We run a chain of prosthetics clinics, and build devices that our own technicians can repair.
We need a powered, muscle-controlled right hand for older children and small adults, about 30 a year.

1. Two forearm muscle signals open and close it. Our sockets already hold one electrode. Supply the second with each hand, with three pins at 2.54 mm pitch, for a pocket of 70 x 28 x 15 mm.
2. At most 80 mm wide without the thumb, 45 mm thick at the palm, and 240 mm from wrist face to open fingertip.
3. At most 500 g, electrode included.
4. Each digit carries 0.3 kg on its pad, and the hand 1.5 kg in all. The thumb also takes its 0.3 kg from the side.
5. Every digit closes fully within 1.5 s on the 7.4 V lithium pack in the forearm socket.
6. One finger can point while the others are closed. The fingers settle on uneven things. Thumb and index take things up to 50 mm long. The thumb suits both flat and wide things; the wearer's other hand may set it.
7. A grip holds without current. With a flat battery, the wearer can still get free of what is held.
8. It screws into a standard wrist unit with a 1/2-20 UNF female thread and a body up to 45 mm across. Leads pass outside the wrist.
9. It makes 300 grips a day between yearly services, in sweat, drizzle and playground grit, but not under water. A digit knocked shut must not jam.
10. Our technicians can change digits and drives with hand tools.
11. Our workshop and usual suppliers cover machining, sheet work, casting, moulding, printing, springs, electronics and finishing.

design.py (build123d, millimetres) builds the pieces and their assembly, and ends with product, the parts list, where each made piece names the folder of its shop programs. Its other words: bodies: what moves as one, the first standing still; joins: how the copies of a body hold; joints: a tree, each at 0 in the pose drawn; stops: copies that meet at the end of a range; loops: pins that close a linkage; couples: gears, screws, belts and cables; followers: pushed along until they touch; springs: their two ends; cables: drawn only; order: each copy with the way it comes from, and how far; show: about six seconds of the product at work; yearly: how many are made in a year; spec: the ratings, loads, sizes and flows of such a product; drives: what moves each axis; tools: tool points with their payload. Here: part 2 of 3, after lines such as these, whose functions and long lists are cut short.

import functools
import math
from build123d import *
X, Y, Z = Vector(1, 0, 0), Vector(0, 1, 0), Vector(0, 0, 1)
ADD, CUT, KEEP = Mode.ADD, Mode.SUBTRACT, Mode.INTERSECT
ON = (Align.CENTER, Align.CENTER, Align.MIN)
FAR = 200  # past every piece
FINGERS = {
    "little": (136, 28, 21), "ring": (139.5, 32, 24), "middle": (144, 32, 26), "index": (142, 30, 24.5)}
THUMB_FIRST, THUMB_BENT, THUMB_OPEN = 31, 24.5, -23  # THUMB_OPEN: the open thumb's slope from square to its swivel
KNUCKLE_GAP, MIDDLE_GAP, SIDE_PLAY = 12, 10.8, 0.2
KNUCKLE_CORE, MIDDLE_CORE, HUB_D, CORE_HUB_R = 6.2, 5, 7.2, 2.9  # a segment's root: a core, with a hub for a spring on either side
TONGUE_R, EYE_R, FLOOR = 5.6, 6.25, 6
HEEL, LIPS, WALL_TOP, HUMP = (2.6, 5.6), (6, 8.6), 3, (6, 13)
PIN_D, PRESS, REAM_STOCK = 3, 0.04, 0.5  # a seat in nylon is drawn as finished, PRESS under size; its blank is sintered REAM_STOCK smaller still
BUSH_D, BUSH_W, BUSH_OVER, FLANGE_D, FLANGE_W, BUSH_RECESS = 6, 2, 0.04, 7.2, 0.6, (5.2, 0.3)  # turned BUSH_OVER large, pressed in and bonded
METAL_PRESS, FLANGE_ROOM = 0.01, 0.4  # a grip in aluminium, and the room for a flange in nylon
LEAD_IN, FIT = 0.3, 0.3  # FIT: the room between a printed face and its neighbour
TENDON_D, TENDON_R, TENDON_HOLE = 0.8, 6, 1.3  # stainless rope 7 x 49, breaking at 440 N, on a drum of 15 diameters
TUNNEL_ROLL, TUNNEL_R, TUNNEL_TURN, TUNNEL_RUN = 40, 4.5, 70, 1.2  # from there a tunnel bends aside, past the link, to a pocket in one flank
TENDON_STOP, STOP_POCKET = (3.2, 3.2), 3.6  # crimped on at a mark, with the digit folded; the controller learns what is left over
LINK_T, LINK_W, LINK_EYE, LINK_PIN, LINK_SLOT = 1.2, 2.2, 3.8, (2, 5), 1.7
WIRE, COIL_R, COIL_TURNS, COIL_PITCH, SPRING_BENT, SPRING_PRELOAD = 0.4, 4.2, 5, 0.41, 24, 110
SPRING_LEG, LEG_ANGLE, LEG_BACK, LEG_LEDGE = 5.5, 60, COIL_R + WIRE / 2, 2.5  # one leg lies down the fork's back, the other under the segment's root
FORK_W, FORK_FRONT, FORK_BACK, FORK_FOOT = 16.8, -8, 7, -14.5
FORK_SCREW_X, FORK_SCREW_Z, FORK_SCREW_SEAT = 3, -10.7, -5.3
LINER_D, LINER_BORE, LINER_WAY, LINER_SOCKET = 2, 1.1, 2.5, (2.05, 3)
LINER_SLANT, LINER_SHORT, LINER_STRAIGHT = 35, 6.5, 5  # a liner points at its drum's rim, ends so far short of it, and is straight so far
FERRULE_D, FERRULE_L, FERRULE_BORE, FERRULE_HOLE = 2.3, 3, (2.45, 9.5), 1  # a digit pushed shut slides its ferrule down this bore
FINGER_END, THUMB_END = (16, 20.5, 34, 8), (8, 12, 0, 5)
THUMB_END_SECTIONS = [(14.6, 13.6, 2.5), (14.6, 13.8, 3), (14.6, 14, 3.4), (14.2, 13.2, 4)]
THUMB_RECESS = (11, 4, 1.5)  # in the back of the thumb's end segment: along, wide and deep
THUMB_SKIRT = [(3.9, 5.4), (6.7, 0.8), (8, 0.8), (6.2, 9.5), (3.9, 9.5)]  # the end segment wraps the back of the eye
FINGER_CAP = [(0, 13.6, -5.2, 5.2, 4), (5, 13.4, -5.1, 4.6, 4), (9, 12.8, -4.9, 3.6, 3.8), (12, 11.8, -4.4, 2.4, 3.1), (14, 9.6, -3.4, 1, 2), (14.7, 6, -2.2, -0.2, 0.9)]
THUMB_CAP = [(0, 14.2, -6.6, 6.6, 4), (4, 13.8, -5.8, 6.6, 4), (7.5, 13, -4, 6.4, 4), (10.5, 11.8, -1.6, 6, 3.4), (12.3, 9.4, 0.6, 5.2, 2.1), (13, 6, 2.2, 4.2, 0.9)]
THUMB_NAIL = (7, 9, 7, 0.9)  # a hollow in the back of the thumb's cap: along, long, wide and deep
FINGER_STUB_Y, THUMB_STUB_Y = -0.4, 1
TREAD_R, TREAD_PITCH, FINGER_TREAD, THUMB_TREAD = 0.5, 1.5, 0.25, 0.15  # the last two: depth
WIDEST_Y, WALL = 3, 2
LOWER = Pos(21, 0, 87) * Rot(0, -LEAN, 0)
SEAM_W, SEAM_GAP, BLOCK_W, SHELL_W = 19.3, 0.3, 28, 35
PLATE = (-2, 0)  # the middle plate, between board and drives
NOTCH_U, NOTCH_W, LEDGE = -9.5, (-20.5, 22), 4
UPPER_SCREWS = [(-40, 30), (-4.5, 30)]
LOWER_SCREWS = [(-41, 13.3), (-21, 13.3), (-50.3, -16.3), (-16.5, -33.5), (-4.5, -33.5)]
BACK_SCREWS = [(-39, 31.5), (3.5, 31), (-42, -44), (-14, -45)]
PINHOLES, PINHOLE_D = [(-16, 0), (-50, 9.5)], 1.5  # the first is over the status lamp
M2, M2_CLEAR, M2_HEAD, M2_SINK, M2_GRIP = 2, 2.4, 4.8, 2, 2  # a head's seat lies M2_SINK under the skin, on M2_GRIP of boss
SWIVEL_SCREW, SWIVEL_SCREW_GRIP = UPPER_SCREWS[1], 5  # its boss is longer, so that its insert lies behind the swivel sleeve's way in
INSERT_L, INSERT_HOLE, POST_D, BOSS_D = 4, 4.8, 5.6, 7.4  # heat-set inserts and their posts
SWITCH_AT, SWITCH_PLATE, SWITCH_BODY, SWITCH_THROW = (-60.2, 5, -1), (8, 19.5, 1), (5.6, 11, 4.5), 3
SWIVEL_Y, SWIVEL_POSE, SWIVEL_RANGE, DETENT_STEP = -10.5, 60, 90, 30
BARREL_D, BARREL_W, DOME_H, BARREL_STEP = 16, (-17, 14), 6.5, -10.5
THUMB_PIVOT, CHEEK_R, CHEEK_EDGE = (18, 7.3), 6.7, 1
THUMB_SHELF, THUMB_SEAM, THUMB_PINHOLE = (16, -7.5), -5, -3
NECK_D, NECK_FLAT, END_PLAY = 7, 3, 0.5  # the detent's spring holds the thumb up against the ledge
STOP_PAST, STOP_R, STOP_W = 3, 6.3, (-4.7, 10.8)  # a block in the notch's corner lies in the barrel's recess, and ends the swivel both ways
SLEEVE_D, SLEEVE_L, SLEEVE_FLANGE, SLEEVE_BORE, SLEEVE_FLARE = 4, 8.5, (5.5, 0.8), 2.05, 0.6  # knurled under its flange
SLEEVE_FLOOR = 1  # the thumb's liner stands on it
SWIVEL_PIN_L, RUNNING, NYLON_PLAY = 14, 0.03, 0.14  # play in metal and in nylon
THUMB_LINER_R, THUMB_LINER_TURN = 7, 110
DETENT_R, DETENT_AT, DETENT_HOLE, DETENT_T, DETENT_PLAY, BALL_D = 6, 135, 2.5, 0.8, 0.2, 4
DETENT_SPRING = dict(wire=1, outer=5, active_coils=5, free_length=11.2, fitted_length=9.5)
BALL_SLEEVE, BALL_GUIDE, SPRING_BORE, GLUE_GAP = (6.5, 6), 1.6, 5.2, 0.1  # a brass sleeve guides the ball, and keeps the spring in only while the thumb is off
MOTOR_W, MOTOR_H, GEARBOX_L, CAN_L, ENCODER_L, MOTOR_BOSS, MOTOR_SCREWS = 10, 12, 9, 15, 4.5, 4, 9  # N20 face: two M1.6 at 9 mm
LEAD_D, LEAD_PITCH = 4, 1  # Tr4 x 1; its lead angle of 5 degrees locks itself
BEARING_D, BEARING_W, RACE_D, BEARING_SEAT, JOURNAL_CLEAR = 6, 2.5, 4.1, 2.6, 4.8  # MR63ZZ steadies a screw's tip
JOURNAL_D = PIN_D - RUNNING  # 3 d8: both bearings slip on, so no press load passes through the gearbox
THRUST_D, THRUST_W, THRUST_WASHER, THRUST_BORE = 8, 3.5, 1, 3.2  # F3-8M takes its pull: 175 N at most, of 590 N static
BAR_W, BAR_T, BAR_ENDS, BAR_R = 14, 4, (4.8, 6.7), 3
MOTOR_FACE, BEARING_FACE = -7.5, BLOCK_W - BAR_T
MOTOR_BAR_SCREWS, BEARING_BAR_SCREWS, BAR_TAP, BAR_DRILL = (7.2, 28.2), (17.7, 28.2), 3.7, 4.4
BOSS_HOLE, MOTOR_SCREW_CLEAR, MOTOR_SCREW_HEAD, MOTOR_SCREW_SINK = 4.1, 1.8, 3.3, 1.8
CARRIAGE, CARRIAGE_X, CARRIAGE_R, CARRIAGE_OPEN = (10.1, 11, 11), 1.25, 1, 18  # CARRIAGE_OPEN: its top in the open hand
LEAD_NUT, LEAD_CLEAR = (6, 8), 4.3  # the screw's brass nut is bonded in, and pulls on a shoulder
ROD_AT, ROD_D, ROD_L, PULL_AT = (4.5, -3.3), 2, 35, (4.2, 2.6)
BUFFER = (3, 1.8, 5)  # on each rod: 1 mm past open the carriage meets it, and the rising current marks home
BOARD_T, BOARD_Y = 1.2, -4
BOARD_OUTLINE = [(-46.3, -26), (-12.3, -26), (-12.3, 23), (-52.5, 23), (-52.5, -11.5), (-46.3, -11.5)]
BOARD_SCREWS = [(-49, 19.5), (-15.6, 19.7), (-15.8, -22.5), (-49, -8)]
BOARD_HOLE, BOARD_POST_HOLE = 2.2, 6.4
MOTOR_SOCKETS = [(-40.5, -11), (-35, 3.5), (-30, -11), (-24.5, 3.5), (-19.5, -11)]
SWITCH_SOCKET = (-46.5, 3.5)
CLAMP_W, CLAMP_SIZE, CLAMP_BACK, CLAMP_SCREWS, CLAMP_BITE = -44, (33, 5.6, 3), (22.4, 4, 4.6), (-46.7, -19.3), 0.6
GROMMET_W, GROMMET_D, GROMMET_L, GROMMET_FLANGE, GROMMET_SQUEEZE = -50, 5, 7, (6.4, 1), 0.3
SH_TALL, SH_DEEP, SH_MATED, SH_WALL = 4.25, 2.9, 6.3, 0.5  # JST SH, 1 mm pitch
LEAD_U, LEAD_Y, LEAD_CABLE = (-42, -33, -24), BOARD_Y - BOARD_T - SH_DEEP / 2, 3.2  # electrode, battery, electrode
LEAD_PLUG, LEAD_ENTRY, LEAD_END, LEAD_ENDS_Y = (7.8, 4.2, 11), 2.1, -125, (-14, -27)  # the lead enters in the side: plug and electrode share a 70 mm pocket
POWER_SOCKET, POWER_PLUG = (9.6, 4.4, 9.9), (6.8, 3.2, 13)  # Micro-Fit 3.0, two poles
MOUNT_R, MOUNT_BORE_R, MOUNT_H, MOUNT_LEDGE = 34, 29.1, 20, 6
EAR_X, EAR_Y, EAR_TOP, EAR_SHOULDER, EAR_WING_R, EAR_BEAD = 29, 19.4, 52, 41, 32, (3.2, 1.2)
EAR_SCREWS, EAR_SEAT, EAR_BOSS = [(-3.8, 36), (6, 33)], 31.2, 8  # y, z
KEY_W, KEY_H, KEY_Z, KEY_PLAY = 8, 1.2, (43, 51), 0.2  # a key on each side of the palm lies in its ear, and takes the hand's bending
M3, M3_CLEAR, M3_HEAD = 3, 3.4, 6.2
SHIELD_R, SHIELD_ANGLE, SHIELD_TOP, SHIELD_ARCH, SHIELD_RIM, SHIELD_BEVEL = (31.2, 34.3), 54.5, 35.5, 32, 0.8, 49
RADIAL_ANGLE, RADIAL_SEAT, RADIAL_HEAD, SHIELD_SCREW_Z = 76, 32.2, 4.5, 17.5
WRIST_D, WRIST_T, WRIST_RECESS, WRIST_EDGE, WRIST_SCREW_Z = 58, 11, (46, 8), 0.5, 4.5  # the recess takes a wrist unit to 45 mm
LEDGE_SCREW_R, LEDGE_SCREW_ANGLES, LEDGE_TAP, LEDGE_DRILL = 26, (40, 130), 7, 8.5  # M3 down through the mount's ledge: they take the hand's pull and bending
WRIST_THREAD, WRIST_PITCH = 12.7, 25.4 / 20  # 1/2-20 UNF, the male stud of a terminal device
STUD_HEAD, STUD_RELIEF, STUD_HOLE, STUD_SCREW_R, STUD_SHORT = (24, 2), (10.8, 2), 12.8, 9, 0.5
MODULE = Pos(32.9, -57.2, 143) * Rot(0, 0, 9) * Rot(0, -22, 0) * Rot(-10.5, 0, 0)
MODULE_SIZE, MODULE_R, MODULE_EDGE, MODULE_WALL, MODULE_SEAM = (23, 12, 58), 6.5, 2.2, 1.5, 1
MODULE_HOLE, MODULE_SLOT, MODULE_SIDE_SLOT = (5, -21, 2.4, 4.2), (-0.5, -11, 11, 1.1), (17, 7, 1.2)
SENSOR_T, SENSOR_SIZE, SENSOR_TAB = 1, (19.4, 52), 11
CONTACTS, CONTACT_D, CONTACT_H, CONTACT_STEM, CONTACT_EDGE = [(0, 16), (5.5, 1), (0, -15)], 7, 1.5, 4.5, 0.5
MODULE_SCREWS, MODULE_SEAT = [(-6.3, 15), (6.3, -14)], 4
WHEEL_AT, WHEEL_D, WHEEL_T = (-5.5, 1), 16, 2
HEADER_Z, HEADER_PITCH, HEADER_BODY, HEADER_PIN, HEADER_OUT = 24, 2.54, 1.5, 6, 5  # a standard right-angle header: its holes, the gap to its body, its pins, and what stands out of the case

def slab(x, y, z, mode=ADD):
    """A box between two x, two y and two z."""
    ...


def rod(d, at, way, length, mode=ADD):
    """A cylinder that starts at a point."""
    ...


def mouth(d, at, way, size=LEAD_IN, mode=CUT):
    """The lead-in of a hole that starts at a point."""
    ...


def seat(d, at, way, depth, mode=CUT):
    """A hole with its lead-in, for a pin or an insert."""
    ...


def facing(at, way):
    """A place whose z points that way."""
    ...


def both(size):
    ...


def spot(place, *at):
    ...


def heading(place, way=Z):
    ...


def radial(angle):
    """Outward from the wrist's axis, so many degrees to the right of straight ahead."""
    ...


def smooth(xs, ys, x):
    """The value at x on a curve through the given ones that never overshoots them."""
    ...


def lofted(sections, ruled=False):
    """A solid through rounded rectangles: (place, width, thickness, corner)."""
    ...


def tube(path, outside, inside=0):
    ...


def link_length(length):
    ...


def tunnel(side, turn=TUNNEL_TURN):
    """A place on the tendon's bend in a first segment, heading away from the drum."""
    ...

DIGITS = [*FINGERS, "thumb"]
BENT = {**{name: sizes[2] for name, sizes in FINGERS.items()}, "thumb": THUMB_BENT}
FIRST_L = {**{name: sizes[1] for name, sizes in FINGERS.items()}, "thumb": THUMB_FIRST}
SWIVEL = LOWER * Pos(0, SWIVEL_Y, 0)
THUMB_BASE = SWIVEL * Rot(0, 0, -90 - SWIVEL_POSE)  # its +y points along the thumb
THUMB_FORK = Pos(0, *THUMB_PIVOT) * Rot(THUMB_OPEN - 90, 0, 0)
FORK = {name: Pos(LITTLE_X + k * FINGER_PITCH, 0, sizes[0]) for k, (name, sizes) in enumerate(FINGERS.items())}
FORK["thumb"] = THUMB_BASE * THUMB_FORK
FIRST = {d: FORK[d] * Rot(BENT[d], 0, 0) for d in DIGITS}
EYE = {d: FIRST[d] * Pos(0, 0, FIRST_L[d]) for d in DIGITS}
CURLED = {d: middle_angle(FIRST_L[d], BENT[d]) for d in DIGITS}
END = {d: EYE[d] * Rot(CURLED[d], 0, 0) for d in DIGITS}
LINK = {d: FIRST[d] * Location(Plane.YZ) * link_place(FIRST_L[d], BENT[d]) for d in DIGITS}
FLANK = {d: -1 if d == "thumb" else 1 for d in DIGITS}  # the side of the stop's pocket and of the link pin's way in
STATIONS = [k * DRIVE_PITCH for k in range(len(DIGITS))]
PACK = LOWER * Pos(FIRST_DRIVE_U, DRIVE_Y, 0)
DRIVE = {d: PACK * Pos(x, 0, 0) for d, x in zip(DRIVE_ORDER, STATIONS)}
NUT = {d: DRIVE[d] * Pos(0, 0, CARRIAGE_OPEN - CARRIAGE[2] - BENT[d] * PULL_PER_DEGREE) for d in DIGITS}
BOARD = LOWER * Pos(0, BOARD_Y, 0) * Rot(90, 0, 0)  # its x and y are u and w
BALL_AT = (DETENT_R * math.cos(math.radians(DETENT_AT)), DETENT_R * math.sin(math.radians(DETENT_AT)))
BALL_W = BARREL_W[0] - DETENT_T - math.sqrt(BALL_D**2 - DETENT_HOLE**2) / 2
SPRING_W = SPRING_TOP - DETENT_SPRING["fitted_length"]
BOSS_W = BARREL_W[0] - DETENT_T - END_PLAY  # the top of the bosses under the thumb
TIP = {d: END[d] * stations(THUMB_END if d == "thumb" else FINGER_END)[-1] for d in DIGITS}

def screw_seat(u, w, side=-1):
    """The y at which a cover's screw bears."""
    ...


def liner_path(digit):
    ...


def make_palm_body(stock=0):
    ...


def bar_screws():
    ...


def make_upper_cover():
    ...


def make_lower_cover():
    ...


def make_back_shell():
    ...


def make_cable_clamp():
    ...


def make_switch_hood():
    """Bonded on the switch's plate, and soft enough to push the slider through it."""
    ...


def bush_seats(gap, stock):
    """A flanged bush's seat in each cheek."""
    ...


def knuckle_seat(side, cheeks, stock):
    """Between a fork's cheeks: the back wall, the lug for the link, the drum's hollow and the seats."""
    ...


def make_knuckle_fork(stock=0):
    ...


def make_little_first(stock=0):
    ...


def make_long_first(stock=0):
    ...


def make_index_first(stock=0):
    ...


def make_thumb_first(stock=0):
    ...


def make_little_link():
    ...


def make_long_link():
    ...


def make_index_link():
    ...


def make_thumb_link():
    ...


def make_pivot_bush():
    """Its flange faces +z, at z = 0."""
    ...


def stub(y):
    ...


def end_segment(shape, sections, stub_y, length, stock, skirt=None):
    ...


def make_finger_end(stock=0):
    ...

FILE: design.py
def make_thumb_end(stock=0):
    along, wide, deep = THUMB_RECESS
    with BuildPart() as link:
        add(end_segment(THUMB_END, THUMB_END_SECTIONS, THUMB_STUB_Y, THUMB_FIRST, stock, THUMB_SKIRT))
        with Locations(Rot(THUMB_END[0], 0, 0)):
            rod(wide, (0, THUMB_END_SECTIONS[2][1] / 2 - deep, along), Y, FLOOR, CUT)
    return link.part


def cap_skin(rows, tread):
    """A fingertip from outside, with the tread on its pad."""
    with BuildPart() as tip:
        add(lofted([(Pos(0, (front + back) / 2, z), width, back - front, corner) for z, width, front, back, corner in rows]))
        for k in range(1, int(rows[-2][0] / TREAD_PITCH)):
            y = smooth([r[0] for r in rows], [r[2] for r in rows], k * TREAD_PITCH)
            rod(2 * TREAD_R, (-FLOOR * 2, y - TREAD_R + tread, k * TREAD_PITCH), X, FLOOR * 4, CUT)
    return tip.part


def make_finger_cap():
    with BuildPart() as cap:
        add(cap_skin(FINGER_CAP, FINGER_TREAD))
        add(stub(FINGER_STUB_Y), mode=CUT)
    return cap.part


def thumb_cap_skin():
    along, long, wide, deep = THUMB_NAIL
    with BuildPart() as tip:
        add(cap_skin(THUMB_CAP, THUMB_TREAD))
        with BuildSketch(Plane.XZ.offset(deep - THUMB_CAP[0][3])):
            with Locations((0, along)):
                SlotOverall(long, wide, rotation=90)
        extrude(amount=-2 * deep, mode=CUT)
    return tip.part


def make_thumb_cap():
    with BuildPart() as cap:
        add(thumb_cap_skin())
        add(stub(THUMB_STUB_Y), mode=CUT)
    return cap.part


@functools.cache
def thumb_liner_path():
    """From under the sleeve, down the swivel's axis and round toward the thumb's drum."""
    top = NOTCH_W[1] + LEDGE - SLEEVE_L - FIT
    at = lambda a: (0, THUMB_LINER_R * (1 - math.cos(math.radians(a))), top - THUMB_LINER_R * math.sin(math.radians(a)))
    return Wire([Edge.make_three_point_arc(at(0), at(THUMB_LINER_TURN / 2), at(THUMB_LINER_TURN))])


def make_thumb_base(stock=0):
    r, (low, high) = BARREL_D / 2, BARREL_W
    inside, hollow = knuckle_seat(FLANK["thumb"], BARREL_D, stock)
    with BuildPart() as base:
        with BuildSketch(Plane.XZ):
            with BuildLine():
                foot, top = low - DETENT_T, NOTCH_W[1]
                Polyline((0, top), (0, foot), (NECK_D / 2, foot), (NECK_D / 2, low), (r - 0.5, low), (r - 0.5, BARREL_STEP - 0.5), (r, BARREL_STEP), (r, high))
                Spline((r, high), (NECK_D / 2, high + DOME_H), tangents=[(0, 1), (-1, 0.15)])
                Polyline((NECK_D / 2, high + DOME_H), (NECK_D / 2, top), (0, top))
            make_face()
        revolve(axis=Axis.Z)
        with BuildSketch(Plane.YZ) as side_view:
            with BuildLine():
                under = THUMB_PIVOT[1] - CHEEK_R
                Polyline((THUMB_PIVOT[0], under), (THUMB_SHELF[0], under), THUMB_SHELF, (0, BARREL_STEP), (0, high), (THUMB_PIVOT[0], high))
                ThreePointArc((THUMB_PIVOT[0], high), (THUMB_PIVOT[0] + CHEEK_R, THUMB_PIVOT[1]), (THUMB_PIVOT[0], under))
            make_face()
            fillet(side_view.vertices().filter_by_position(Axis.X, THUMB_SHELF[0], THUMB_SHELF[0]).sort_by(Axis.Y)[0], 3)
        cheeks = extrude(amount=r, both=True, mode=Mode.PRIVATE)
        rims = [e for e in cheeks.edges() if abs(e.center().X) > r - 0.1 and e.center().Y > 0.1]
        add(cheeks.solid().fillet(CHEEK_EDGE, rims))
        for side in (-1, 1):
            slab((side * (r - 0.3), side * FAR), (STOP_PAST, FAR), [THUMB_SEAM + v for v in both(0.5)], CUT)
        with Locations(THUMB_FORK):
            slab(both(KNUCKLE_GAP), (-FAR, LIPS[1]), (-FLOOR, FAR), CUT)
            add(inside)
            add(hollow, mode=CUT)
            bush_seats(KNUCKLE_GAP, stock)
        rod(PINHOLE_D, (0, THUMB_SHELF[0], THUMB_PINHOLE), -Y, PINHOLE_D, CUT)
        with BuildSketch(Plane.XY.offset(STOP_W[0] - FIT)):
            with Locations((0, STOP_PAST - BARREL_D)):
                Rectangle(2 * BARREL_D, 2 * BARREL_D)
            Circle(STOP_R - FIT, mode=CUT)
        extrude(amount=STOP_W[1] - STOP_W[0] + 2 * FIT + END_PLAY, mode=CUT)
        path = thumb_liner_path()
        add(tube(path, LINER_WAY), mode=CUT)
        rod(TENDON_HOLE, path @ 1, path % 1, LINER_SHORT, CUT)
        seat(SLEEVE_D + NYLON_PLAY - stock, (0, 0, top), -Z, SLEEVE_L - LEDGE + FIT)
        seat(PIN_D + NYLON_PLAY - stock, (0, 0, foot), Z, SWIVEL_PIN_L + 1)  # deep enough to drive the pin in, when the thumb is to come off
        slab(both(FAR), (NECK_FLAT, FAR), (foot - 1, low), CUT)
    return base.part


def detent_holes():
    """One for each position of the thumb, from flat to fully opposed."""
    turns = [math.radians(DETENT_AT + 90 + a) for a in range(0, SWIVEL_RANGE + 1, DETENT_STEP)]
    return [(DETENT_R * math.cos(t), DETENT_R * math.sin(t)) for t in turns]


def make_detent_plate():
    with BuildPart() as plate:
        with BuildSketch():
            Circle(NECK_D / 2 + DETENT_PLAY)
            with Locations((0, NECK_FLAT + DETENT_PLAY + NECK_D / 2)):
                Rectangle(2 * NECK_D, NECK_D, mode=CUT)
        key = extrude(amount=DETENT_T, mode=Mode.PRIVATE)
        Cylinder(BARREL_D / 2, DETENT_T, align=ON)
        add(key, mode=CUT)
        with Locations(*detent_holes()):
            Cylinder(DETENT_HOLE / 2, DETENT_T, align=ON, mode=CUT)
    return plate.part


def make_detent_spring():
    with BuildPart() as spring:
        with BuildSketch():
            Circle(DETENT_SPRING["outer"] / 2)
            Circle(DETENT_SPRING["outer"] / 2 - DETENT_SPRING["wire"], mode=CUT)
        extrude(amount=DETENT_SPRING["fitted_length"])
    return spring.part


def make_swivel_sleeve():
    with BuildPart() as sleeve:
        rod(SLEEVE_D, (0, 0, 0), -Z, SLEEVE_L)
        chamfer(sleeve.edges().sort_by(Axis.Z)[0], LEAD_IN)
        rod(SLEEVE_FLANGE[0], (0, 0, 0), Z, SLEEVE_FLANGE[1])
        Cylinder(TENDON_HOLE / 2, FAR, mode=CUT)
        rod(SLEEVE_BORE, (0, 0, SLEEVE_FLOOR - SLEEVE_L), Z, FAR, CUT)
        mouth(SLEEVE_BORE, (0, 0, SLEEVE_FLANGE[1]), -Z, SLEEVE_FLARE)
    return sleeve.part


def make_detent_sleeve():
    with BuildPart() as sleeve:
        rod(BALL_SLEEVE[0], (0, 0, 0), -Z, BALL_SLEEVE[1])
        chamfer(sleeve.edges().sort_by(Axis.Z)[0], LEAD_IN)
        Cylinder((BALL_D + RUNNING) / 2, FAR, mode=CUT)
        rod(SPRING_BORE, (0, 0, -BALL_GUIDE), -Z, BALL_SLEEVE[1], CUT)
    return sleeve.part


COIL_ANGLE = 360 * COIL_TURNS + LEG_ANGLE + SPRING_BENT
COIL_H = COIL_PITCH * COIL_ANGLE / 360
COIL_MIDDLE = Plane.XY.offset(COIL_H / 2)


@functools.cache
def spring_path(left=False):
    coil = Edge.make_helix(COIL_PITCH, COIL_H, COIL_R)
    if left:
        coil = coil.mirror(COIL_MIDDLE)
    flat = lambda v: Vector(v.X, v.Y, 0).normalized()
    return [coil @ 0 - flat(coil % 0) * SPRING_LEG, coil, coil @ 1 + flat(coil % 1) * SPRING_LEG]


def make_return_spring():
    start, coil, end = spring_path()
    with BuildPart() as spring:
        with BuildSketch(Plane.XY.offset(-WIRE / 2)):
            Circle(COIL_R + WIRE / 2)
            Circle(COIL_R - WIRE / 2, mode=CUT)
        extrude(amount=COIL_H + WIRE)
        for tip, root in ((start, coil @ 0), (end, coil @ 1)):
            rod(WIRE - 0.01, tip, root - tip, (root - tip).length)
    return spring.part


def make_left_return_spring():
    with BuildPart() as spring:
        add(make_return_spring())
        mirror(about=COIL_MIDDLE, mode=Mode.REPLACE)
    return spring.part


# ================================================================ drive pieces
def drive_bar(screws):
    with BuildPart() as bar:
        slab((-BAR_ENDS[0], STATIONS[-1] + BAR_ENDS[1]), both(BAR_W), (0, BAR_T))
        fillet(bar.edges().filter_by(Axis.Z), BAR_R)
        for x in screws:
            rod(M2, (x, -BAR_W / 2, BAR_T / 2), Y, BAR_TAP, CUT)
            rod(M2 * 0.8, (x, -BAR_W / 2, BAR_T / 2), Y, BAR_DRILL, CUT)
    return bar.part


def make_motor_bar():
    with BuildPart() as bar:
        add(drive_bar(MOTOR_BAR_SCREWS))
        with Locations(*[(x, 0, BAR_T) for x in STATIONS]):
            seat(BOSS_HOLE, (0, 0, -BAR_T), Z, BAR_T)
            seat(ROD_D + RUNNING, ROD_AT, -Z, BAR_T)
            with Locations(*[(0, y) for y in both(MOTOR_SCREWS)]):
                CounterBoreHole(MOTOR_SCREW_CLEAR / 2, MOTOR_SCREW_HEAD / 2, MOTOR_SCREW_SINK)
    return bar.part


def make_bearing_bar():
    with BuildPart() as bar:
        add(drive_bar(BEARING_BAR_SCREWS))
        with Locations(*[(x, 0) for x in STATIONS]):
            seat(JOURNAL_CLEAR, (0, 0, 0), Z, BAR_T)
            seat(BEARING_D - METAL_PRESS, (0, 0, BAR_T), -Z, BEARING_SEAT)
            seat(ROD_D + RUNNING, ROD_AT, Z, BAR_T)
            seat(LINER_SOCKET[0], (*PULL_AT, BAR_T), -Z, LINER_SOCKET[1])
            rod(TENDON_HOLE, PULL_AT, Z, BAR_T, CUT)
    return bar.part


def make_carriage():
    with BuildPart() as carriage:
        with BuildSketch():
            with Locations((CARRIAGE_X, 0)):
                RectangleRounded(*CARRIAGE[:2], CARRIAGE_R)
            for d, at in ((LEAD_CLEAR, (0, 0)), (FERRULE_HOLE, PULL_AT)):
                with Locations(at):
                    Circle(d / 2, mode=CUT)
        extrude(amount=CARRIAGE[2])
        seat(LEAD_NUT[0] + RUNNING, (0, 0, CARRIAGE[2]), -Z, LEAD_NUT[1])
        seat(ROD_D + RUNNING, (*ROD_AT, CARRIAGE[2]), -Z, CARRIAGE[2])
        seat(FERRULE_BORE[0], PULL_AT, Z, FERRULE_BORE[1])
    return carriage.part


# ================================================================ wrist pieces
def sector(radii, angles, z, mode=ADD):
    """Part of a ring about the wrist's axis."""
    with BuildSketch(Plane(origin=(0, 0, 0), x_dir=radial(angles[0]), z_dir=radial(angles[0] - 90))) as face:
        with Locations((sum(radii) / 2, sum(z) / 2)):
            Rectangle(radii[1] - radii[0], z[1] - z[0])
    return revolve(face.sketch, Axis.Z, angles[1] - angles[0], mode=mode)


SIDE_SCREWS = [-RADIAL_ANGLE, RADIAL_ANGLE]
LEDGE_SCREWS = [radial(side * a) * LEDGE_SCREW_R for a in LEDGE_SCREW_ANGLES for side in (-1, 1)]
STUD_SCREWS = [X * side * STUD_SCREW_R for side in (-1, 1)]


def make_wrist_mount():
    with BuildPart() as ears:
        with BuildSketch(Plane.YZ):
            with BuildLine():
                Polyline((EAR_Y, EAR_SHOULDER), (EAR_Y, MOUNT_H), (-EAR_Y, MOUNT_H), (-EAR_Y, EAR_SHOULDER))
                EllipticalCenterArc((0, EAR_SHOULDER), EAR_Y, EAR_TOP - EAR_SHOULDER, start_angle=0, arc_size=180)
            make_face()
        extrude(amount=MOUNT_R + 2, both=True)
        with BuildSketch(Plane.XZ):  # the ring runs on upward, and curls in at the top
            with BuildLine():
                Polyline((MOUNT_R, EAR_SHOULDER + 3), (MOUNT_R, 0), (0, 0), (0, EAR_TOP + 1), (EAR_X + 1, EAR_TOP + 1))
                Spline((EAR_X + 1, EAR_TOP + 1), (MOUNT_R, EAR_SHOULDER + 3), tangents=[(1, -1), (0, -1)])
            make_face()
        revolve(axis=Axis.Z, mode=KEEP)
        with Locations((0, 0, EAR_SHOULDER - 1)):
            bead = Torus(MOUNT_R + EAR_BEAD[1] - EAR_BEAD[0], EAR_BEAD[0], mode=Mode.PRIVATE)
        add(bead & slab(both(FAR), (1 - EAR_Y, 9 - EAR_Y), (0, FAR), Mode.PRIVATE))
        with BuildSketch():
            Circle(EAR_WING_R)
            Rectangle(2 * EAR_X, FAR, mode=KEEP)
        extrude(amount=FAR, mode=CUT)
    with BuildPart() as mount:
        Cylinder(MOUNT_R, MOUNT_H, align=ON)
        rod(2 * MOUNT_BORE_R, (0, 0, 0), Z, WRIST_T, CUT)
        rod(2 * (MOUNT_BORE_R - MOUNT_LEDGE), (0, 0, 0), Z, FAR, CUT)
        rod(2 * MOUNT_BORE_R, (0, 0, WRIST_T + WALL), Z, FAR, CUT)
        mouth(2 * MOUNT_BORE_R, (0, 0, 0), Z, 0.5)
        add(ears.part)
        front = (-SHIELD_ANGLE - 0.5, SHIELD_ANGLE + 0.5)
        sector((SHIELD_R[0] - FIT, MOUNT_R + 1), front, (-1, EAR_TOP), CUT)
        sector((MOUNT_BORE_R - 1, MOUNT_R + 1), front, (WRIST_T + WALL, MOUNT_H + 1), CUT)
        for at in LEDGE_SCREWS:
            rod(M3_CLEAR, at + Z * WRIST_T, Z, WALL, CUT)
        for z in (WRIST_SCREW_Z, SHIELD_SCREW_Z):
            for a in SIDE_SCREWS:
                rod(M2_CLEAR, radial(a) * (MOUNT_BORE_R - 1) + Z * z, radial(a), EYE_R, CUT)
                rod(RADIAL_HEAD, radial(a) * RADIAL_SEAT + Z * z, radial(a), EYE_R, CUT)
        for side in (-1, 1):
            for y, z in EAR_SCREWS:
                rod(M3_CLEAR, (side * EAR_X, y, z), X * side, FAR, CUT)
                rod(M3_HEAD, (side * EAR_SEAT, y, z), X * side, FAR, CUT)
            slab((0, side * (EAR_X + KEY_H + KEY_PLAY)), both(KEY_W + 2 * KEY_PLAY), (KEY_Z[0] - 2 * FIT, FAR), CUT)
    return mount.part


def make_front_plate():
    with BuildPart() as plate:
        sector(SHIELD_R, (-SHIELD_ANGLE, SHIELD_ANGLE), (0, SHIELD_TOP + 1))
        with BuildSketch(Plane.XZ):
            with Locations((0, SHIELD_TOP - SHIELD_ARCH)):
                Circle(SHIELD_ARCH)
            Rectangle(4 * SHIELD_ARCH, 2 * (SHIELD_TOP - SHIELD_ARCH))
        extrude(amount=FAR, mode=KEEP)
        with Locations(Pos(0, SHIELD_RIM - SHIELD_R[1], SHIELD_TOP) * Rot(-SHIELD_BEVEL, 0, 0)):
            slab(both(FAR), both(FAR), (0, FAR), CUT)
        lug = (WRIST_T + WALL, SHIELD_SCREW_Z + 3)
        for side in (-1, 1):  # lugs that reach in behind the ears
            sector((MOUNT_BORE_R - 2.5, SHIELD_R[0] + 1), sorted((side * (SHIELD_ANGLE - 5), side * SHIELD_ANGLE)), (lug[0], lug[1] - 4))
            sector((MOUNT_BORE_R - 2.5, MOUNT_BORE_R - FIT), sorted((side * (SHIELD_ANGLE - 1), side * RADIAL_ANGLE)), (lug[0], lug[1] - 4))
            sector((MOUNT_BORE_R - 6, MOUNT_BORE_R), sorted((side * (RADIAL_ANGLE - 7), side * (RADIAL_ANGLE + 7))), lug)
            rod(M2 + 1, radial(side * RADIAL_ANGLE) * MOUNT_BORE_R + Z * SHIELD_SCREW_Z, -radial(side * RADIAL_ANGLE), 7, CUT)
    return plate.part


def make_wrist_plate():
    with BuildPart() as plate:
        Cylinder(WRIST_D / 2, WRIST_T, align=ON)
        chamfer(plate.edges().filter_by(GeomType.CIRCLE), WRIST_EDGE)
        rod(WRIST_RECESS[0], (0, 0, 0), Z, WRIST_RECESS[1], CUT)
        Cylinder(STUD_HOLE / 2, FAR, mode=CUT)
        for at in LEDGE_SCREWS:
            rod(M3, at + Z * WRIST_T, -Z, LEDGE_TAP, CUT)
            rod(M3 - 0.5, at + Z * WRIST_T, -Z, LEDGE_DRILL, CUT)
        for at in STUD_SCREWS:
            rod(M3, at, Z, WRIST_T, CUT)
        for a in SIDE_SCREWS:
            rod(M2, radial(a) * WRIST_D / 2 + Z * WRIST_SCREW_Z, -radial(a), WRIST_D / 4, CUT)
    return plate.part


def make_wrist_stud():
    with BuildPart() as stud:
        rod(WRIST_THREAD, (0, 0, STUD_SHORT), Z, WRIST_T - STUD_RELIEF[1] - STUD_SHORT)
        chamfer(stud.edges().sort_by(Axis.Z)[0], 2 * WRIST_EDGE)
        rod(STUD_RELIEF[0], (0, 0, WRIST_T), -Z, STUD_RELIEF[1])
        rod(STUD_HEAD[0], (0, 0, WRIST_T), Z, STUD_HEAD[1])
        for at in STUD_SCREWS:
            rod(M3_CLEAR, at, Z, FAR, CUT)
    return stud.part


# ================================================================ boards
def make_controller_board():
    with BuildPart() as board:
        with BuildSketch() as outline:
            Polygon(*BOARD_OUTLINE, align=None)
            fillet(outline.vertices(), 1)
            with Locations(*BOARD_SCREWS):
                Circle(BOARD_HOLE / 2, mode=CUT)
            with Locations(*LOWER_SCREWS[:2]):
                Circle(BOARD_POST_HOLE / 2, mode=CUT)
        extrude(amount=BOARD_T)
    return board.part


def sensor_outline():
    x, z, tab, end, corner = SENSOR_SIZE[0] / 2, SENSOR_SIZE[1] / 2, SENSOR_TAB / 2, MODULE_SIZE[2] / 2, 2.5
    return [(-tab, -end), (tab, -end), (tab, -z), (x - corner, -z), (x, corner - z), (x, z - corner), (x - corner, z), (corner - x, z), (-x, z - corner), (-x, corner - z), (corner - x, -z), (-tab, -z)]


def make_electrode_board():
    with BuildPart() as board:
        with BuildSketch() as outline:
            Polygon(*sensor_outline(), align=None)
            fillet(outline.vertices(), 1)
            with Locations(*CONTACTS, *MODULE_SCREWS):
                Circle(BOARD_HOLE / 2, mode=CUT)
        extrude(amount=SENSOR_T)
    return board.part


# ================================================================ module pieces
def module_half(side):
    """The hollow case in front of its seam (-1) or behind it (1)."""
    width, thick, length = MODULE_SIZE
    with BuildPart() as half:
        with BuildSketch(Plane.XZ.offset(-MODULE_SEAM)):
            RectangleRounded(width, length, MODULE_R)
        extrude(amount=-side * (thick / 2 - side * MODULE_SEAM))
        fillet(half.edges().group_by(Axis.Y)[0 if side < 0 else -1], MODULE_EDGE)
        with BuildSketch(Plane.XZ.offset(-MODULE_SEAM)):
            RectangleRounded(width - 2 * MODULE_WALL, length - 2 * MODULE_WALL, MODULE_R - MODULE_WALL)
        extrude(amount=-side * (thick / 2 - side * MODULE_SEAM - MODULE_WALL), mode=CUT)
    return half.part

def make_module_lid():
    face, end, board = -MODULE_SIZE[1] / 2, MODULE_SIZE[2] / 2, MODULE_SEAM - SENSOR_T
    with BuildPart() as lid:
        add(module_half(-1))
        for x, z in MODULE_SCREWS:
            rod(POST_D, (x, board, z), -Y, board - face - 1)
            seat(M2 + 1, (x, board, z), -Y, INSERT_HOLE)
        x, z, d, flare = MODULE_HOLE
        rod(d, (x, face, z), Y, MODULE_WALL, CUT)
        mouth(d, (x, face, z), Y, (flare - d) / 2)
        with BuildSketch(Plane.XZ.offset(-face)):
            with Locations(MODULE_SLOT[:2]):
                SlotOverall(*MODULE_SLOT[2:])
        extrude(amount=-0.6, mode=CUT)
        slab(both(SENSOR_TAB + 2 * FIT), (board - 0.8, MODULE_SEAM), (-end, 2 - end), CUT)
        slab(both(2 * HEADER_PITCH + 1.4), (board - 2, MODULE_SEAM), (end - 2, end), CUT)
        slab(both(3 * HEADER_PITCH + 2 * FIT), (board - HEADER_PITCH - FIT, MODULE_SEAM), (HEADER_Z, end - 0.8), CUT)
    return lid.part


def make_module_tray():
    back = MODULE_SIZE[1] / 2
    with BuildPart() as tray:
        add(module_half(1))
        for x, z in MODULE_SCREWS:
            rod(POST_D, (x, MODULE_SEAM, z), Y, back - MODULE_SEAM - 1)
            rod(M2_CLEAR, (x, 0, z), Y, FAR, CUT)
            rod(RADIAL_HEAD, (x, MODULE_SEAT, z), Y, FAR, CUT)
        for x, z in CONTACTS:
            rod(CONTACT_STEM + 2 * GLUE_GAP, (x, MODULE_SEAM, z), Y, FAR, CUT)  # sealed against sweat: each contact is bonded in all round
        rod(WHEEL_D + 0.8, (WHEEL_AT[0], MODULE_SEAM, WHEEL_AT[1]), Y, WHEEL_T + 0.9, CUT)
        along, length, width = MODULE_SIDE_SLOT
        slab((-FAR, MODULE_WALL - MODULE_SIZE[0] / 2), (MODULE_SEAM + 1.4, MODULE_SEAM + 1.4 + width), [along + v for v in both(length)], CUT)
    return tray.part


CONTACT_L = MODULE_SIZE[1] / 2 - MODULE_SEAM


def make_skin_contact():
    with BuildPart() as contact:
        Cylinder(CONTACT_D / 2, CONTACT_H, align=ON)
        chamfer(contact.edges().sort_by(Axis.Z)[-1], CONTACT_EDGE)
        rod(CONTACT_STEM, (0, 0, 0), -Z, CONTACT_L)
        rod(M2, (0, 0, -CONTACT_L), Z, BAR_TAP, CUT)
        rod(M2 * 0.8, (0, 0, -CONTACT_L), Z, BAR_DRILL, CUT)
    return contact.part


# ================================================================ bought parts
def pan_screw(d, length):
    """ISO 7045, with its cross recess."""
    head_d, head_h = {2: (4, 1.6), 3: (5.6, 2.4)}[d]
    with BuildPart() as screw:
        Cylinder(head_d / 2, head_h, align=ON)
        fillet(screw.edges().sort_by(Axis.Z)[-1], head_h / 2)
        rod(d, (0, 0, 0), -Z, length)
        with Locations((0, 0, head_h)):
            Box(d * 1.1, d / 4, head_h * 1.2, mode=CUT)
            Box(d / 4, d * 1.1, head_h * 1.2, mode=CUT)
    return screw.part


def make_motor_screw():
    with BuildPart() as screw:
        Cylinder(1.5, 1.6, align=ON)
        rod(1.6, (0, 0, 0), -Z, 4)
        with BuildSketch(Plane.XY.offset(1.6)):
            RegularPolygon(0.75, 6, major_radius=False)
        extrude(amount=-0.9, mode=CUT)
    return screw.part


def bush(outside, inside, length, way=Z):
    with BuildPart() as ring:
        rod(outside, (0, 0, 0), way, length)
        rod(inside, (0, 0, 0), way, length, CUT)
    return ring.part


def dowel(d, length):
    with BuildPart() as pin:
        Cylinder(d / 2, length, align=ON)
        chamfer(pin.edges().filter_by(GeomType.CIRCLE), d / 10)
    return pin.part


def make_bearing_outer():
    with BuildPart() as ring:
        rod(BEARING_D, (0, 0, 0), Z, BEARING_W)
        rod(RACE_D, (0, 0, 0), Z, BEARING_W, CUT)
        for z, way in ((0, Z), (BEARING_W, -Z)):
            rod(BEARING_D - 0.7, (0, 0, z), way, 0.2, CUT)
    return ring.part


def make_thrust_race():
    with BuildPart() as race:
        rod(THRUST_D - 0.2, (0, 0, 0), Z, THRUST_WASHER)
        rod(THRUST_D - 0.8, (0, 0, 0), Z, THRUST_W - THRUST_WASHER)
        rod(PIN_D, (0, 0, 0), Z, THRUST_W, CUT)
        rod(RACE_D, (0, 0, THRUST_WASHER), Z, THRUST_W, CUT)
    return race.part


def make_ball():
    with BuildPart() as ball:
        Sphere(BALL_D / 2)
    return ball.part


def make_gearmotor():
    with BuildPart() as motor:
        slab(both(MOTOR_W), both(MOTOR_H), (-GEARBOX_L, 0))
        with BuildSketch(Plane.XY.offset(-GEARBOX_L)):
            Circle(MOTOR_H / 2 - 0.05)
            Rectangle(MOTOR_W, MOTOR_H, mode=KEEP)
        extrude(amount=-CAN_L)
        rear = -GEARBOX_L - CAN_L
        slab(both(MOTOR_W), both(MOTOR_H), (rear - 1, rear))  # encoder board
        rod(7, (0, 1, rear), -Z, ENCODER_L)  # magnet wheel's cap
        slab(both(8), (-MOTOR_H / 2, -3), (rear - ENCODER_L + 1, rear))  # the lead's connector
        rod(MOTOR_BOSS, (0, 0, 0), Z, 0.7)
        rod(PIN_D, (0, 0, 1), -Z, 6, CUT)
        for y in both(MOTOR_SCREWS):
            rod(1.6, (0, y, 0), -Z, 2.6, CUT)
    return motor.part


LEAD_L = BEARING_FACE - THRUST_W - MOTOR_FACE


def make_lead_screw():
    with BuildPart() as screw:
        rod(PIN_D, (0, 0, -5), Z, 5 + LEAD_L)
        rod(JOURNAL_D, (0, 0, LEAD_L), Z, BLOCK_W - MOTOR_FACE - FIT - LEAD_L)
        chamfer(screw.edges().sort_by(Axis.Z)[-1], LEAD_IN)
        rod(LEAD_D, (0, 0, BAR_T + 0.3), Z, LEAD_L - BAR_T - 0.3)
    return screw.part


def make_switch_body():
    wide, long, deep = SWITCH_BODY
    with BuildPart() as switch:
        with BuildSketch():
            RectangleRounded(*SWITCH_PLATE[:2], 2)
        extrude(amount=SWITCH_PLATE[2])
        slab(both(wide), both(long), (-deep, 0))
        with BuildSketch(Plane.YZ):  # its two spring barbs
            Polygon((-long / 2 - 0.5, -WALL), (-long / 2, -deep + 0.5), (long / 2, -deep + 0.5), (long / 2 + 0.5, -WALL), align=None)
        extrude(amount=1.5, both=True)
        for y in (0, 3):
            slab(both(1.2), (y - 0.2, y + 0.2), (-deep - 1.5, -deep))
        slab(both(3.1), both(3.5 + SWITCH_THROW), (-1.5, 2), CUT)
    return switch.part


def make_switch_slider():
    with BuildPart() as slider:
        slab(both(3), both(3.5), (-1.5, 3.4))
        fillet(slider.edges().group_by(Axis.Z)[-1], 0.6)
    return slider.part


def sh_socket(poles):
    """Open toward +z, keyed by a rib on one side."""
    with BuildPart() as socket:
        slab(both(poles + 2), both(SH_DEEP), (0, SH_TALL))
        add(sh_plug(poles, -PRESS), mode=CUT)
    return socket.part


def sh_plug(poles, grow=0):
    with BuildPart() as plug:
        slab(both(poles + 2 - 2 * SH_WALL + grow), both(SH_DEEP - 2 * SH_WALL + grow), (1.3, SH_MATED))
        slab((0.3, 0.8), (0, SH_DEEP / 2 - 0.2), (1.3, SH_MATED))
        slab(both(poles + 2), both(SH_DEEP - 0.1), (SH_MATED - 1.2, SH_MATED))
    return plug.part


def make_power_socket():
    with BuildPart() as socket:
        slab(both(POWER_SOCKET[0]), both(POWER_SOCKET[1]), (0, POWER_SOCKET[2]))
        add(make_power_plug(-PRESS), mode=CUT)
    return socket.part


def make_power_plug(grow=0):
    wide, high, long = POWER_PLUG
    with BuildPart() as plug:
        slab(both(wide + grow), both(high + grow), (3, 3 + long))
        chamfer(plug.edges().filter_by(Axis.Z).sort_by(Axis.Y)[:2], 0.8)
    return plug.part


def make_battery_plug():
    with BuildPart() as plug:
        slab(both(3.6), both(6), (0, 10))
        chamfer(plug.edges().filter_by(Axis.Z).group_by(Axis.Y)[0], 0.8)
        for y in both(HEADER_PITCH):
            rod(1.2, (0, y, 10), -Z, 4, CUT)
    return plug.part


def make_lead_plug():
    """Takes an electrode module's three bare pins. Its rib marks the supply's side; put on the wrong way round, a diode in the module blocks."""
    wide, thick, long = LEAD_PLUG
    with BuildPart() as plug:
        slab(both(wide), both(thick), (0, long))
        slab((1, 2), (0, thick / 2 + 0.6), (long / 2, long))
        for k in (-1, 0, 1):
            slab([k * HEADER_PITCH + v for v in both(0.9)], both(0.9), (long - HEADER_OUT - 1, long), CUT)
    return plug.part


def make_grommet():
    with BuildPart() as grommet:
        rod(GROMMET_D, (0, 0, 0), -Z, GROMMET_L)
        rod(GROMMET_FLANGE[0], (0, 0, 0), Z, GROMMET_FLANGE[1])
        Cylinder(LEAD_CABLE / 2, FAR, mode=CUT)
    return grommet.part


def make_pin_header():
    with BuildPart() as header:
        slab(both(3 * HEADER_PITCH), (-HEADER_PITCH, 0), (HEADER_BODY, HEADER_BODY + HEADER_PITCH))
        for k in (-1, 0, 1):
            across = [k * HEADER_PITCH + v for v in both(0.64)]
            slab(across, [-HEADER_PITCH / 2 + v for v in both(0.64)], (-0.32, HEADER_BODY + HEADER_PITCH + HEADER_PIN))
            slab(across, (-HEADER_PITCH / 2, 0), both(0.64))
    return header.part


def make_gain_wheel():
    with BuildPart() as wheel:
        rod(7, (0, 0, 0), Z, 0.5)
        rod(WHEEL_D, (0, 0, 0.5), Z, WHEEL_T)
    return wheel.part


# ================================================================ places of the small parts
def low(u, y, w, way=Z):
    return LOWER * facing((u, y, w), way)


PIVOTS = [p for d in DIGITS for p in ((FORK[d], KNUCKLE_GAP, KNUCKLE_CORE, BENT[d]), (EYE[d], MIDDLE_GAP, MIDDLE_CORE, CURLED[d]))]
BUSHES = [place * facing(X * side * (gap / 2 + BUSH_W), X * side) for place, gap, _, _ in PIVOTS for side in (-1, 1)]
SPRINGS = [place * Rot(bent - SPRING_BENT, 0, 0) * Location(Plane.YZ) * Pos(0, 0, side * (gap + core) / 4 - COIL_H / 2) for place, gap, core, bent in PIVOTS for side in (-1, 1)]
LINK_PINS = [LINK[d] * Pos(along, 0, -LINK_PIN[1] / 2) for d in DIGITS for along in (0, link_length(FIRST_L[d]))]
FERRULE = {d: NUT[d] * Pos(*PULL_AT, FERRULE_BORE[1] - FERRULE_L) for d in DIGITS}
STOP = {d: FIRST[d] * tunnel(FLANK[d]) * Pos(0, 0, TUNNEL_RUN) for d in DIGITS}
SWITCH = LOWER * Location(Plane(SWITCH_AT, x_dir=-Y, z_dir=-X))
BOARD_EDGE = BOARD_OUTLINE[0][1]
MOTOR_PLUGS = [BOARD * Pos(u, w, BOARD_T) for u, w in MOTOR_SOCKETS]
SWITCH_PLUG = BOARD * Pos(*SWITCH_SOCKET, BOARD_T)
ELECTRODE_PLUGS = [LOWER * Pos(u, LEAD_Y, BOARD_EDGE + SH_TALL + 0.5) * Rot(180, 0, 0) for u in LEAD_U[::2]]
POWER = LOWER * Pos(LEAD_U[1], BOARD_Y - BOARD_T - POWER_SOCKET[1] / 2, BOARD_EDGE + POWER_SOCKET[2]) * Rot(180, 0, 0)
BATTERY_PLUG = Pos(-48.3, 25, 9.5) * Rot(0, -146, 0)
LEAD_PLUGS = [Pos(LEAD_END - LEAD_PLUG[0] / 2, y, LEAD_PLUG[1] / 2) * Location(Plane.XZ) for y in LEAD_ENDS_Y]
LEAD_ENTRIES = [spot(place, LEAD_PLUG[0] / 2, 0, LEAD_ENTRY) for place in LEAD_PLUGS]
SENSOR = MODULE * Pos(0, MODULE_SEAM, 0) * Rot(90, 0, 0)
CLAMP_Y = LEAD_Y + CLAMP_BITE
# Each screwed joint: the screw's length, the screws' places, and how far under each head its insert begins.
SCREWED = {
    "upper cover": (6, [low(u, screw_seat(u, w), w, -Y) for u, w in UPPER_SCREWS[:1]], M2_GRIP),
    "cover at swivel": (8, [low(u, screw_seat(u, w), w, -Y) for u, w in [SWIVEL_SCREW]], SWIVEL_SCREW_GRIP),
    "lower cover": (6, [low(u, screw_seat(u, w), w, -Y) for u, w in LOWER_SCREWS], M2_GRIP),
    "back shell": (6, [low(u, screw_seat(u, w, 1), w, Y) for u, w in BACK_SCREWS], M2_GRIP),
    "clamp": (6, [low(u, CLAMP_Y - CLAMP_SIZE[2], CLAMP_W, -Y) for u in CLAMP_SCREWS], CLAMP_SIZE[2]),
    "board": (5, [low(u, BOARD_Y - BOARD_T, w, -Y) for u, w in BOARD_SCREWS], BOARD_T),
    "forks": (16, [FORK[d] * facing((side * FORK_SCREW_X, FORK_SCREW_SEAT, FORK_SCREW_Z), -Y) for d in FINGERS for side in (-1, 1)], FORK_BACK - FORK_SCREW_SEAT),
    "front plate": (8, [facing(radial(a) * RADIAL_SEAT + Z * SHIELD_SCREW_Z, radial(a)) for a in SIDE_SCREWS], RADIAL_SEAT - MOUNT_BORE_R + 0.1),
    "module": (8, [MODULE * facing((x, MODULE_SEAT, z), Y) for x, z in MODULE_SCREWS], MODULE_SEAT - MODULE_SEAM + SENSOR_T),
    "wrist plate": (8, [facing(radial(a) * RADIAL_SEAT + Z * WRIST_SCREW_Z, radial(a)) for a in SIDE_SCREWS], None),
    "bars": (5, [low(u, PLATE[0], w, -Y) for u, w in bar_screws()], None),
    "contacts": (4, [MODULE * facing((x, MODULE_SEAM - SENSOR_T, z), -Y) for x, z in CONTACTS], None)}
SCREWS = {length: [(joint, place) for joint, (size, places, _) in SCREWED.items() if size == length for place in places] for length in (4, 5, 6, 8, 16)}
INSERTS = [(joint, place * Pos(0, 0, -under)) for joint, (_, places, under) in SCREWED.items() if under for place in places]
EAR_PLACES = [facing((side * EAR_SEAT, y, z), X * side) for side in (-1, 1) for y, z in EAR_SCREWS]

if __name__ == "__main__":
    fork, long_first, finger_end, finger_cap = make_knuckle_fork(), make_long_first(), make_finger_end(), make_finger_cap()
    long_link, pivot_bush, return_spring, left_return_spring = make_long_link(), make_pivot_bush(), make_return_spring(), make_left_return_spring()
    ferrule, tendon_stop, buffer = bush(FERRULE_D, TENDON_D, FERRULE_L), bush(TENDON_STOP[0], TENDON_D, TENDON_STOP[1]), bush(*BUFFER, -Z)
    outer_ring, inner_ring = make_bearing_outer(), bush(RACE_D, PIN_D, BEARING_W)
    thrust_race, thrust_seat, lead_nut = make_thrust_race(), bush(THRUST_D, THRUST_BORE, THRUST_WASHER, -Z), bush(LEAD_NUT[0], LEAD_D, LEAD_NUT[1], -Z)
    knuckle_pin, middle_pin, link_pin, guide_rod = dowel(PIN_D, 16), dowel(PIN_D, 14), dowel(*LINK_PIN), dowel(ROD_D, ROD_L)
    gearmotor, lead_screw, motor_screw, carriage = make_gearmotor(), make_lead_screw(), make_motor_screw(), make_carriage()
    motor_socket, motor_plug, electrode_socket, electrode_plug = sh_socket(6), sh_plug(6), sh_socket(3), sh_plug(3)
    screw = {length: pan_screw(M2, length) for length in SCREWS}
    ear_screw, ledge_screw, stud_screw = pan_screw(M3, 6), pan_screw(M3, 8), pan_screw(M3, 5)
    insert, ear_insert = bush(M2 + 1, M2, INSERT_L, -Z), bush(M3 + 1, M3, INSERT_L, -Z)
    grommet, contact, lead_plug = make_grommet(), make_skin_contact(), make_lead_plug()
    liner = {d: tube(liner_path(d), LINER_D, LINER_BORE) for d in DIGITS}
    assembly = Compound(children=[
        Location() * make_wrist_mount(),  # Wrist mount-1
        Location() * make_front_plate(),  # Front plate-1
        Location() * make_wrist_plate(),  # Wrist plate-1
        Location() * make_wrist_stud(),  # Wrist stud-1
        *[Pos(at + Z * (WRIST_T + WALL)) * ledge_screw for at in LEDGE_SCREWS],  # Ledge screw
        *[Pos(at + Z * (WRIST_T + STUD_HEAD[1])) * stud_screw for at in STUD_SCREWS],  # Stud screw
        Location() * make_palm_body(),  # Palm body-1
        Location() * make_upper_cover(),  # Upper cover-1
        Location() * make_lower_cover(),  # Lower cover-1
        Location() * make_back_shell(),  # Back shell-1
        *[FORK[d] * fork for d in FINGERS],  # Knuckle fork
        FIRST["little"] * make_little_first(),  # Little first segment-1
        *[FIRST[d] * long_first for d in ("ring", "middle")],  # Long first segment
        FIRST["index"] * make_index_first(),  # Index first segment-1
        FIRST["thumb"] * make_thumb_first(),  # Thumb first segment-1
        *[END[d] * finger_end for d in FINGERS],  # Finger end segment
        END["thumb"] * make_thumb_end(),  # Thumb end segment-1
        *[TIP[d] * finger_cap for d in FINGERS],  # Finger cap
        TIP["thumb"] * make_thumb_cap(),  # Thumb cap-1
        THUMB_BASE * make_thumb_base(),  # Thumb base-1
        SWIVEL * Pos(0, 0, NOTCH_W[1] + LEDGE) * make_swivel_sleeve(),  # Swivel sleeve-1
        SWIVEL * Pos(0, 0, NOTCH_W[0] - LEDGE) * dowel(PIN_D, SWIVEL_PIN_L),  # Swivel pin-1
        THUMB_BASE * Pos(0, 0, BARREL_W[0] - DETENT_T) * make_detent_plate(),  # Detent plate-1
        SWIVEL * Pos(*BALL_AT, BALL_W) * make_ball(),  # Detent ball-1
        SWIVEL * Pos(*BALL_AT, SPRING_W) * make_detent_spring(),  # Detent spring-1
        SWIVEL * Pos(*BALL_AT, BOSS_W) * make_detent_sleeve(),  # Detent sleeve-1
        LINK["little"] * Pos(0, 0, -LINK_T / 2) * make_little_link(),  # Little link-1
        *[LINK[d] * Pos(0, 0, -LINK_T / 2) * long_link for d in ("ring", "middle")],  # Long link
        LINK["index"] * Pos(0, 0, -LINK_T / 2) * make_index_link(),  # Index link-1
        LINK["thumb"] * Pos(0, 0, -LINK_T / 2) * make_thumb_link(),  # Thumb link-1
        *[place * link_pin for place in LINK_PINS],  # Link pin
        *[place * return_spring for place in SPRINGS[::2]],  # Return spring
        *[place * left_return_spring for place in SPRINGS[1::2]],  # Left return spring
        *[place * pivot_bush for place in BUSHES],  # Pivot bush
        *[FORK[d] * facing(X * -8, X) * knuckle_pin for d in DIGITS],  # Knuckle pin
        *[EYE[d] * facing(X * -7, X) * middle_pin for d in DIGITS],  # Middle pin
        *[FERRULE[d] * ferrule for d in DIGITS],  # Ferrule
        *[STOP[d] * tendon_stop for d in DIGITS],  # Tendon stop
        Location() * liner["little"],  # Little liner-1
        Location() * liner["ring"],  # Ring liner-1
        Location() * liner["middle"],  # Middle liner-1
        Location() * liner["index"],  # Index liner-1
        Location() * liner["thumb"],  # Thumb liner-1
        THUMB_BASE * tube(thumb_liner_path(), LINER_D, LINER_BORE),  # Thumb base liner-1
        PACK * Pos(0, 0, MOTOR_FACE) * make_motor_bar(),  # Motor bar-1
        PACK * Pos(0, 0, BEARING_FACE) * make_bearing_bar(),  # Bearing bar-1
        *[DRIVE[d] * Pos(0, 0, MOTOR_FACE) * gearmotor for d in FINGERS],  # Gearmotor
        *[DRIVE[d] * Pos(0, 0, MOTOR_FACE) * lead_screw for d in FINGERS],  # Lead screw
        DRIVE["thumb"] * Pos(0, 0, MOTOR_FACE) * gearmotor,  # Thumb gearmotor-1
        DRIVE["thumb"] * Pos(0, 0, MOTOR_FACE) * lead_screw,  # Thumb lead screw-1
        *[DRIVE[d] * Pos(0, y, MOTOR_FACE + BAR_T - MOTOR_SCREW_SINK) * motor_screw for d in DIGITS for y in both(MOTOR_SCREWS)],  # Motor screw
        *[NUT[d] * carriage for d in DIGITS],  # Carriage
        *[NUT[d] * Pos(0, 0, CARRIAGE[2]) * lead_nut for d in DIGITS],  # Lead nut
        *[DRIVE[d] * Pos(*ROD_AT, BLOCK_W - ROD_L) * guide_rod for d in DIGITS],  # Guide rod
        *[DRIVE[d] * Pos(*ROD_AT, BEARING_FACE) * buffer for d in DIGITS],  # Buffer
        *[DRIVE[d] * Pos(0, 0, BEARING_FACE - THRUST_W) * thrust_race for d in DIGITS],  # Thrust race
        *[DRIVE[d] * Pos(0, 0, BEARING_FACE) * thrust_seat for d in DIGITS],  # Thrust seat
        *[DRIVE[d] * Pos(0, 0, BLOCK_W - BEARING_SEAT) * outer_ring for d in DIGITS],  # Bearing outer ring
        *[DRIVE[d] * Pos(0, 0, BLOCK_W - BEARING_SEAT) * inner_ring for d in DIGITS],  # Bearing inner ring
        BOARD * make_controller_board(),  # Controller board-1
        *[place * motor_socket for place in MOTOR_PLUGS],  # Motor socket
        *[place * motor_plug for place in MOTOR_PLUGS],  # Motor plug
        *[place * electrode_socket for place in ELECTRODE_PLUGS],  # Electrode socket
        *[place * electrode_plug for place in ELECTRODE_PLUGS],  # Electrode plug
        SWITCH_PLUG * sh_socket(2),  # Switch socket-1
        SWITCH_PLUG * sh_plug(2),  # Switch plug-1
        POWER * make_power_socket(),  # Power socket-1
        POWER * make_power_plug(),  # Power plug-1
        BATTERY_PLUG * make_battery_plug(),  # Battery plug-1
        *[place * lead_plug for place in LEAD_PLUGS],  # Lead plug
        SWITCH * make_switch_body(),  # Switch-1
        SWITCH * Pos(0, SWITCH_THROW / 2, 0) * make_switch_slider(),  # Switch slider-1
        SWITCH * make_switch_hood(),  # Switch hood-1
        LOWER * Pos(sum(CLAMP_SCREWS) / 2, CLAMP_Y, CLAMP_W) * Rot(90, 0, 0) * make_cable_clamp(),  # Cable clamp-1
        *[low(u, LEAD_Y, GROMMET_W) * grommet for u in LEAD_U],  # Grommet
        MODULE * make_module_lid(),  # Module lid-1
        MODULE * make_module_tray(),  # Module tray-1
        SENSOR * make_electrode_board(),  # Electrode board-1
        *[MODULE * facing((x, MODULE_SIZE[1] / 2, z), Y) * contact for x, z in CONTACTS],  # Skin contact
        MODULE * Pos(0, MODULE_SEAM - SENSOR_T, HEADER_Z) * make_pin_header(),  # Pin header-1
        MODULE * facing((WHEEL_AT[0], MODULE_SEAM, WHEEL_AT[1]), Y) * make_gain_wheel(),  # Gain wheel-1
        *[place * screw[4] for _, place in SCREWS[4]],  # Screw M2x4
        *[place * screw[5] for _, place in SCREWS[5]],  # Screw M2x5
        *[place * screw[6] for _, place in SCREWS[6]],  # Screw M2x6
        *[place * screw[8] for _, place in SCREWS[8]],  # Screw M2x8
        *[place * screw[16] for _, place in SCREWS[16]],  # Screw M2x16
        *[place * insert for _, place in INSERTS],  # Insert M2
        *[place * ear_screw for place in EAR_PLACES],  # Ear screw
        *[place * Pos(0, 0, EAR_X - EAR_SEAT) * ear_insert for place in EAR_PLACES],  # Insert M3
    ])


# ================================================================ the product
def xyz(vector):
    return [round(v, 4) for v in vector]


def copies(name, *numbers):
    return [f"{name}-{n}" for n in numbers]


def put(names, way, travel, **more):
    return {"put": [names] if isinstance(names, str) else names, "from": xyz(way), "travel": travel, **more}


def group(name, first, *steps):
    return {"group": name, "steps": [{"put": [first] if isinstance(first, str) else first}, *steps]}


def screwing(joint):
    length = SCREWED[joint][0]
    return [put(f"Screw M2x{length}-{n}", heading(place), length + 6) for n, (at, place) in enumerate(SCREWS[length], 1) if at == joint]


def inserting(*joints):
    return [put(f"Insert M2-{n}", heading(place), INSERT_L + 2) for n, (at, place) in enumerate(INSERTS, 1) if at in joints]


def threading(*names):
    return {"put": list(names), "in_place": "threaded"}


def named(steps):
    return [step["put"][0] for step in steps]


def spring_copy(k):
    return f"Return spring-{(k + 1) // 2}" if k % 2 else f"Left return spring-{k // 2}"


def pressing_bush(n):
    return put(f"Pivot bush-{n}", heading(BUSHES[n - 1]), 2 * BUSH_W)


NUMBER = {d: n for n, d in enumerate(DIGITS, 1)}
ALL = list(NUMBER.values())
FIRST_COPY = dict(zip(DIGITS, ["Little first segment-1", "Long first segment-1", "Long first segment-2", "Index first segment-1", "Thumb first segment-1"]))
END_COPY = dict(zip(DIGITS, [*copies("Finger end segment", 1, 2, 3, 4), "Thumb end segment-1"]))
CAP_COPY = dict(zip(DIGITS, [*copies("Finger cap", 1, 2, 3, 4), "Thumb cap-1"]))
FORK_COPY = dict(zip(DIGITS, [*copies("Knuckle fork", 1, 2, 3, 4), "Thumb base-1"]))
LINK_COPY = dict(zip(DIGITS, ["Little link-1", *copies("Long link", 1, 2), "Index link-1", "Thumb link-1"]))
MOTOR_COPY = dict(zip(DIGITS, [*copies("Gearmotor", 1, 2, 3, 4), "Thumb gearmotor-1"]))
SHAFT_COPY = dict(zip(DIGITS, [*copies("Lead screw", 1, 2, 3, 4), "Thumb lead screw-1"]))
ROOT = {d: "thumb base" if d == "thumb" else "palm" for d in DIGITS}
UP = heading(LOWER)
ROOT_WAY_IN = 60  # a first segment enters its fork so many degrees from upright, from the gripping side and under the link's lug
INSERT_HOST = {"front plate": "Front plate-1", "module": "Module lid-1"}
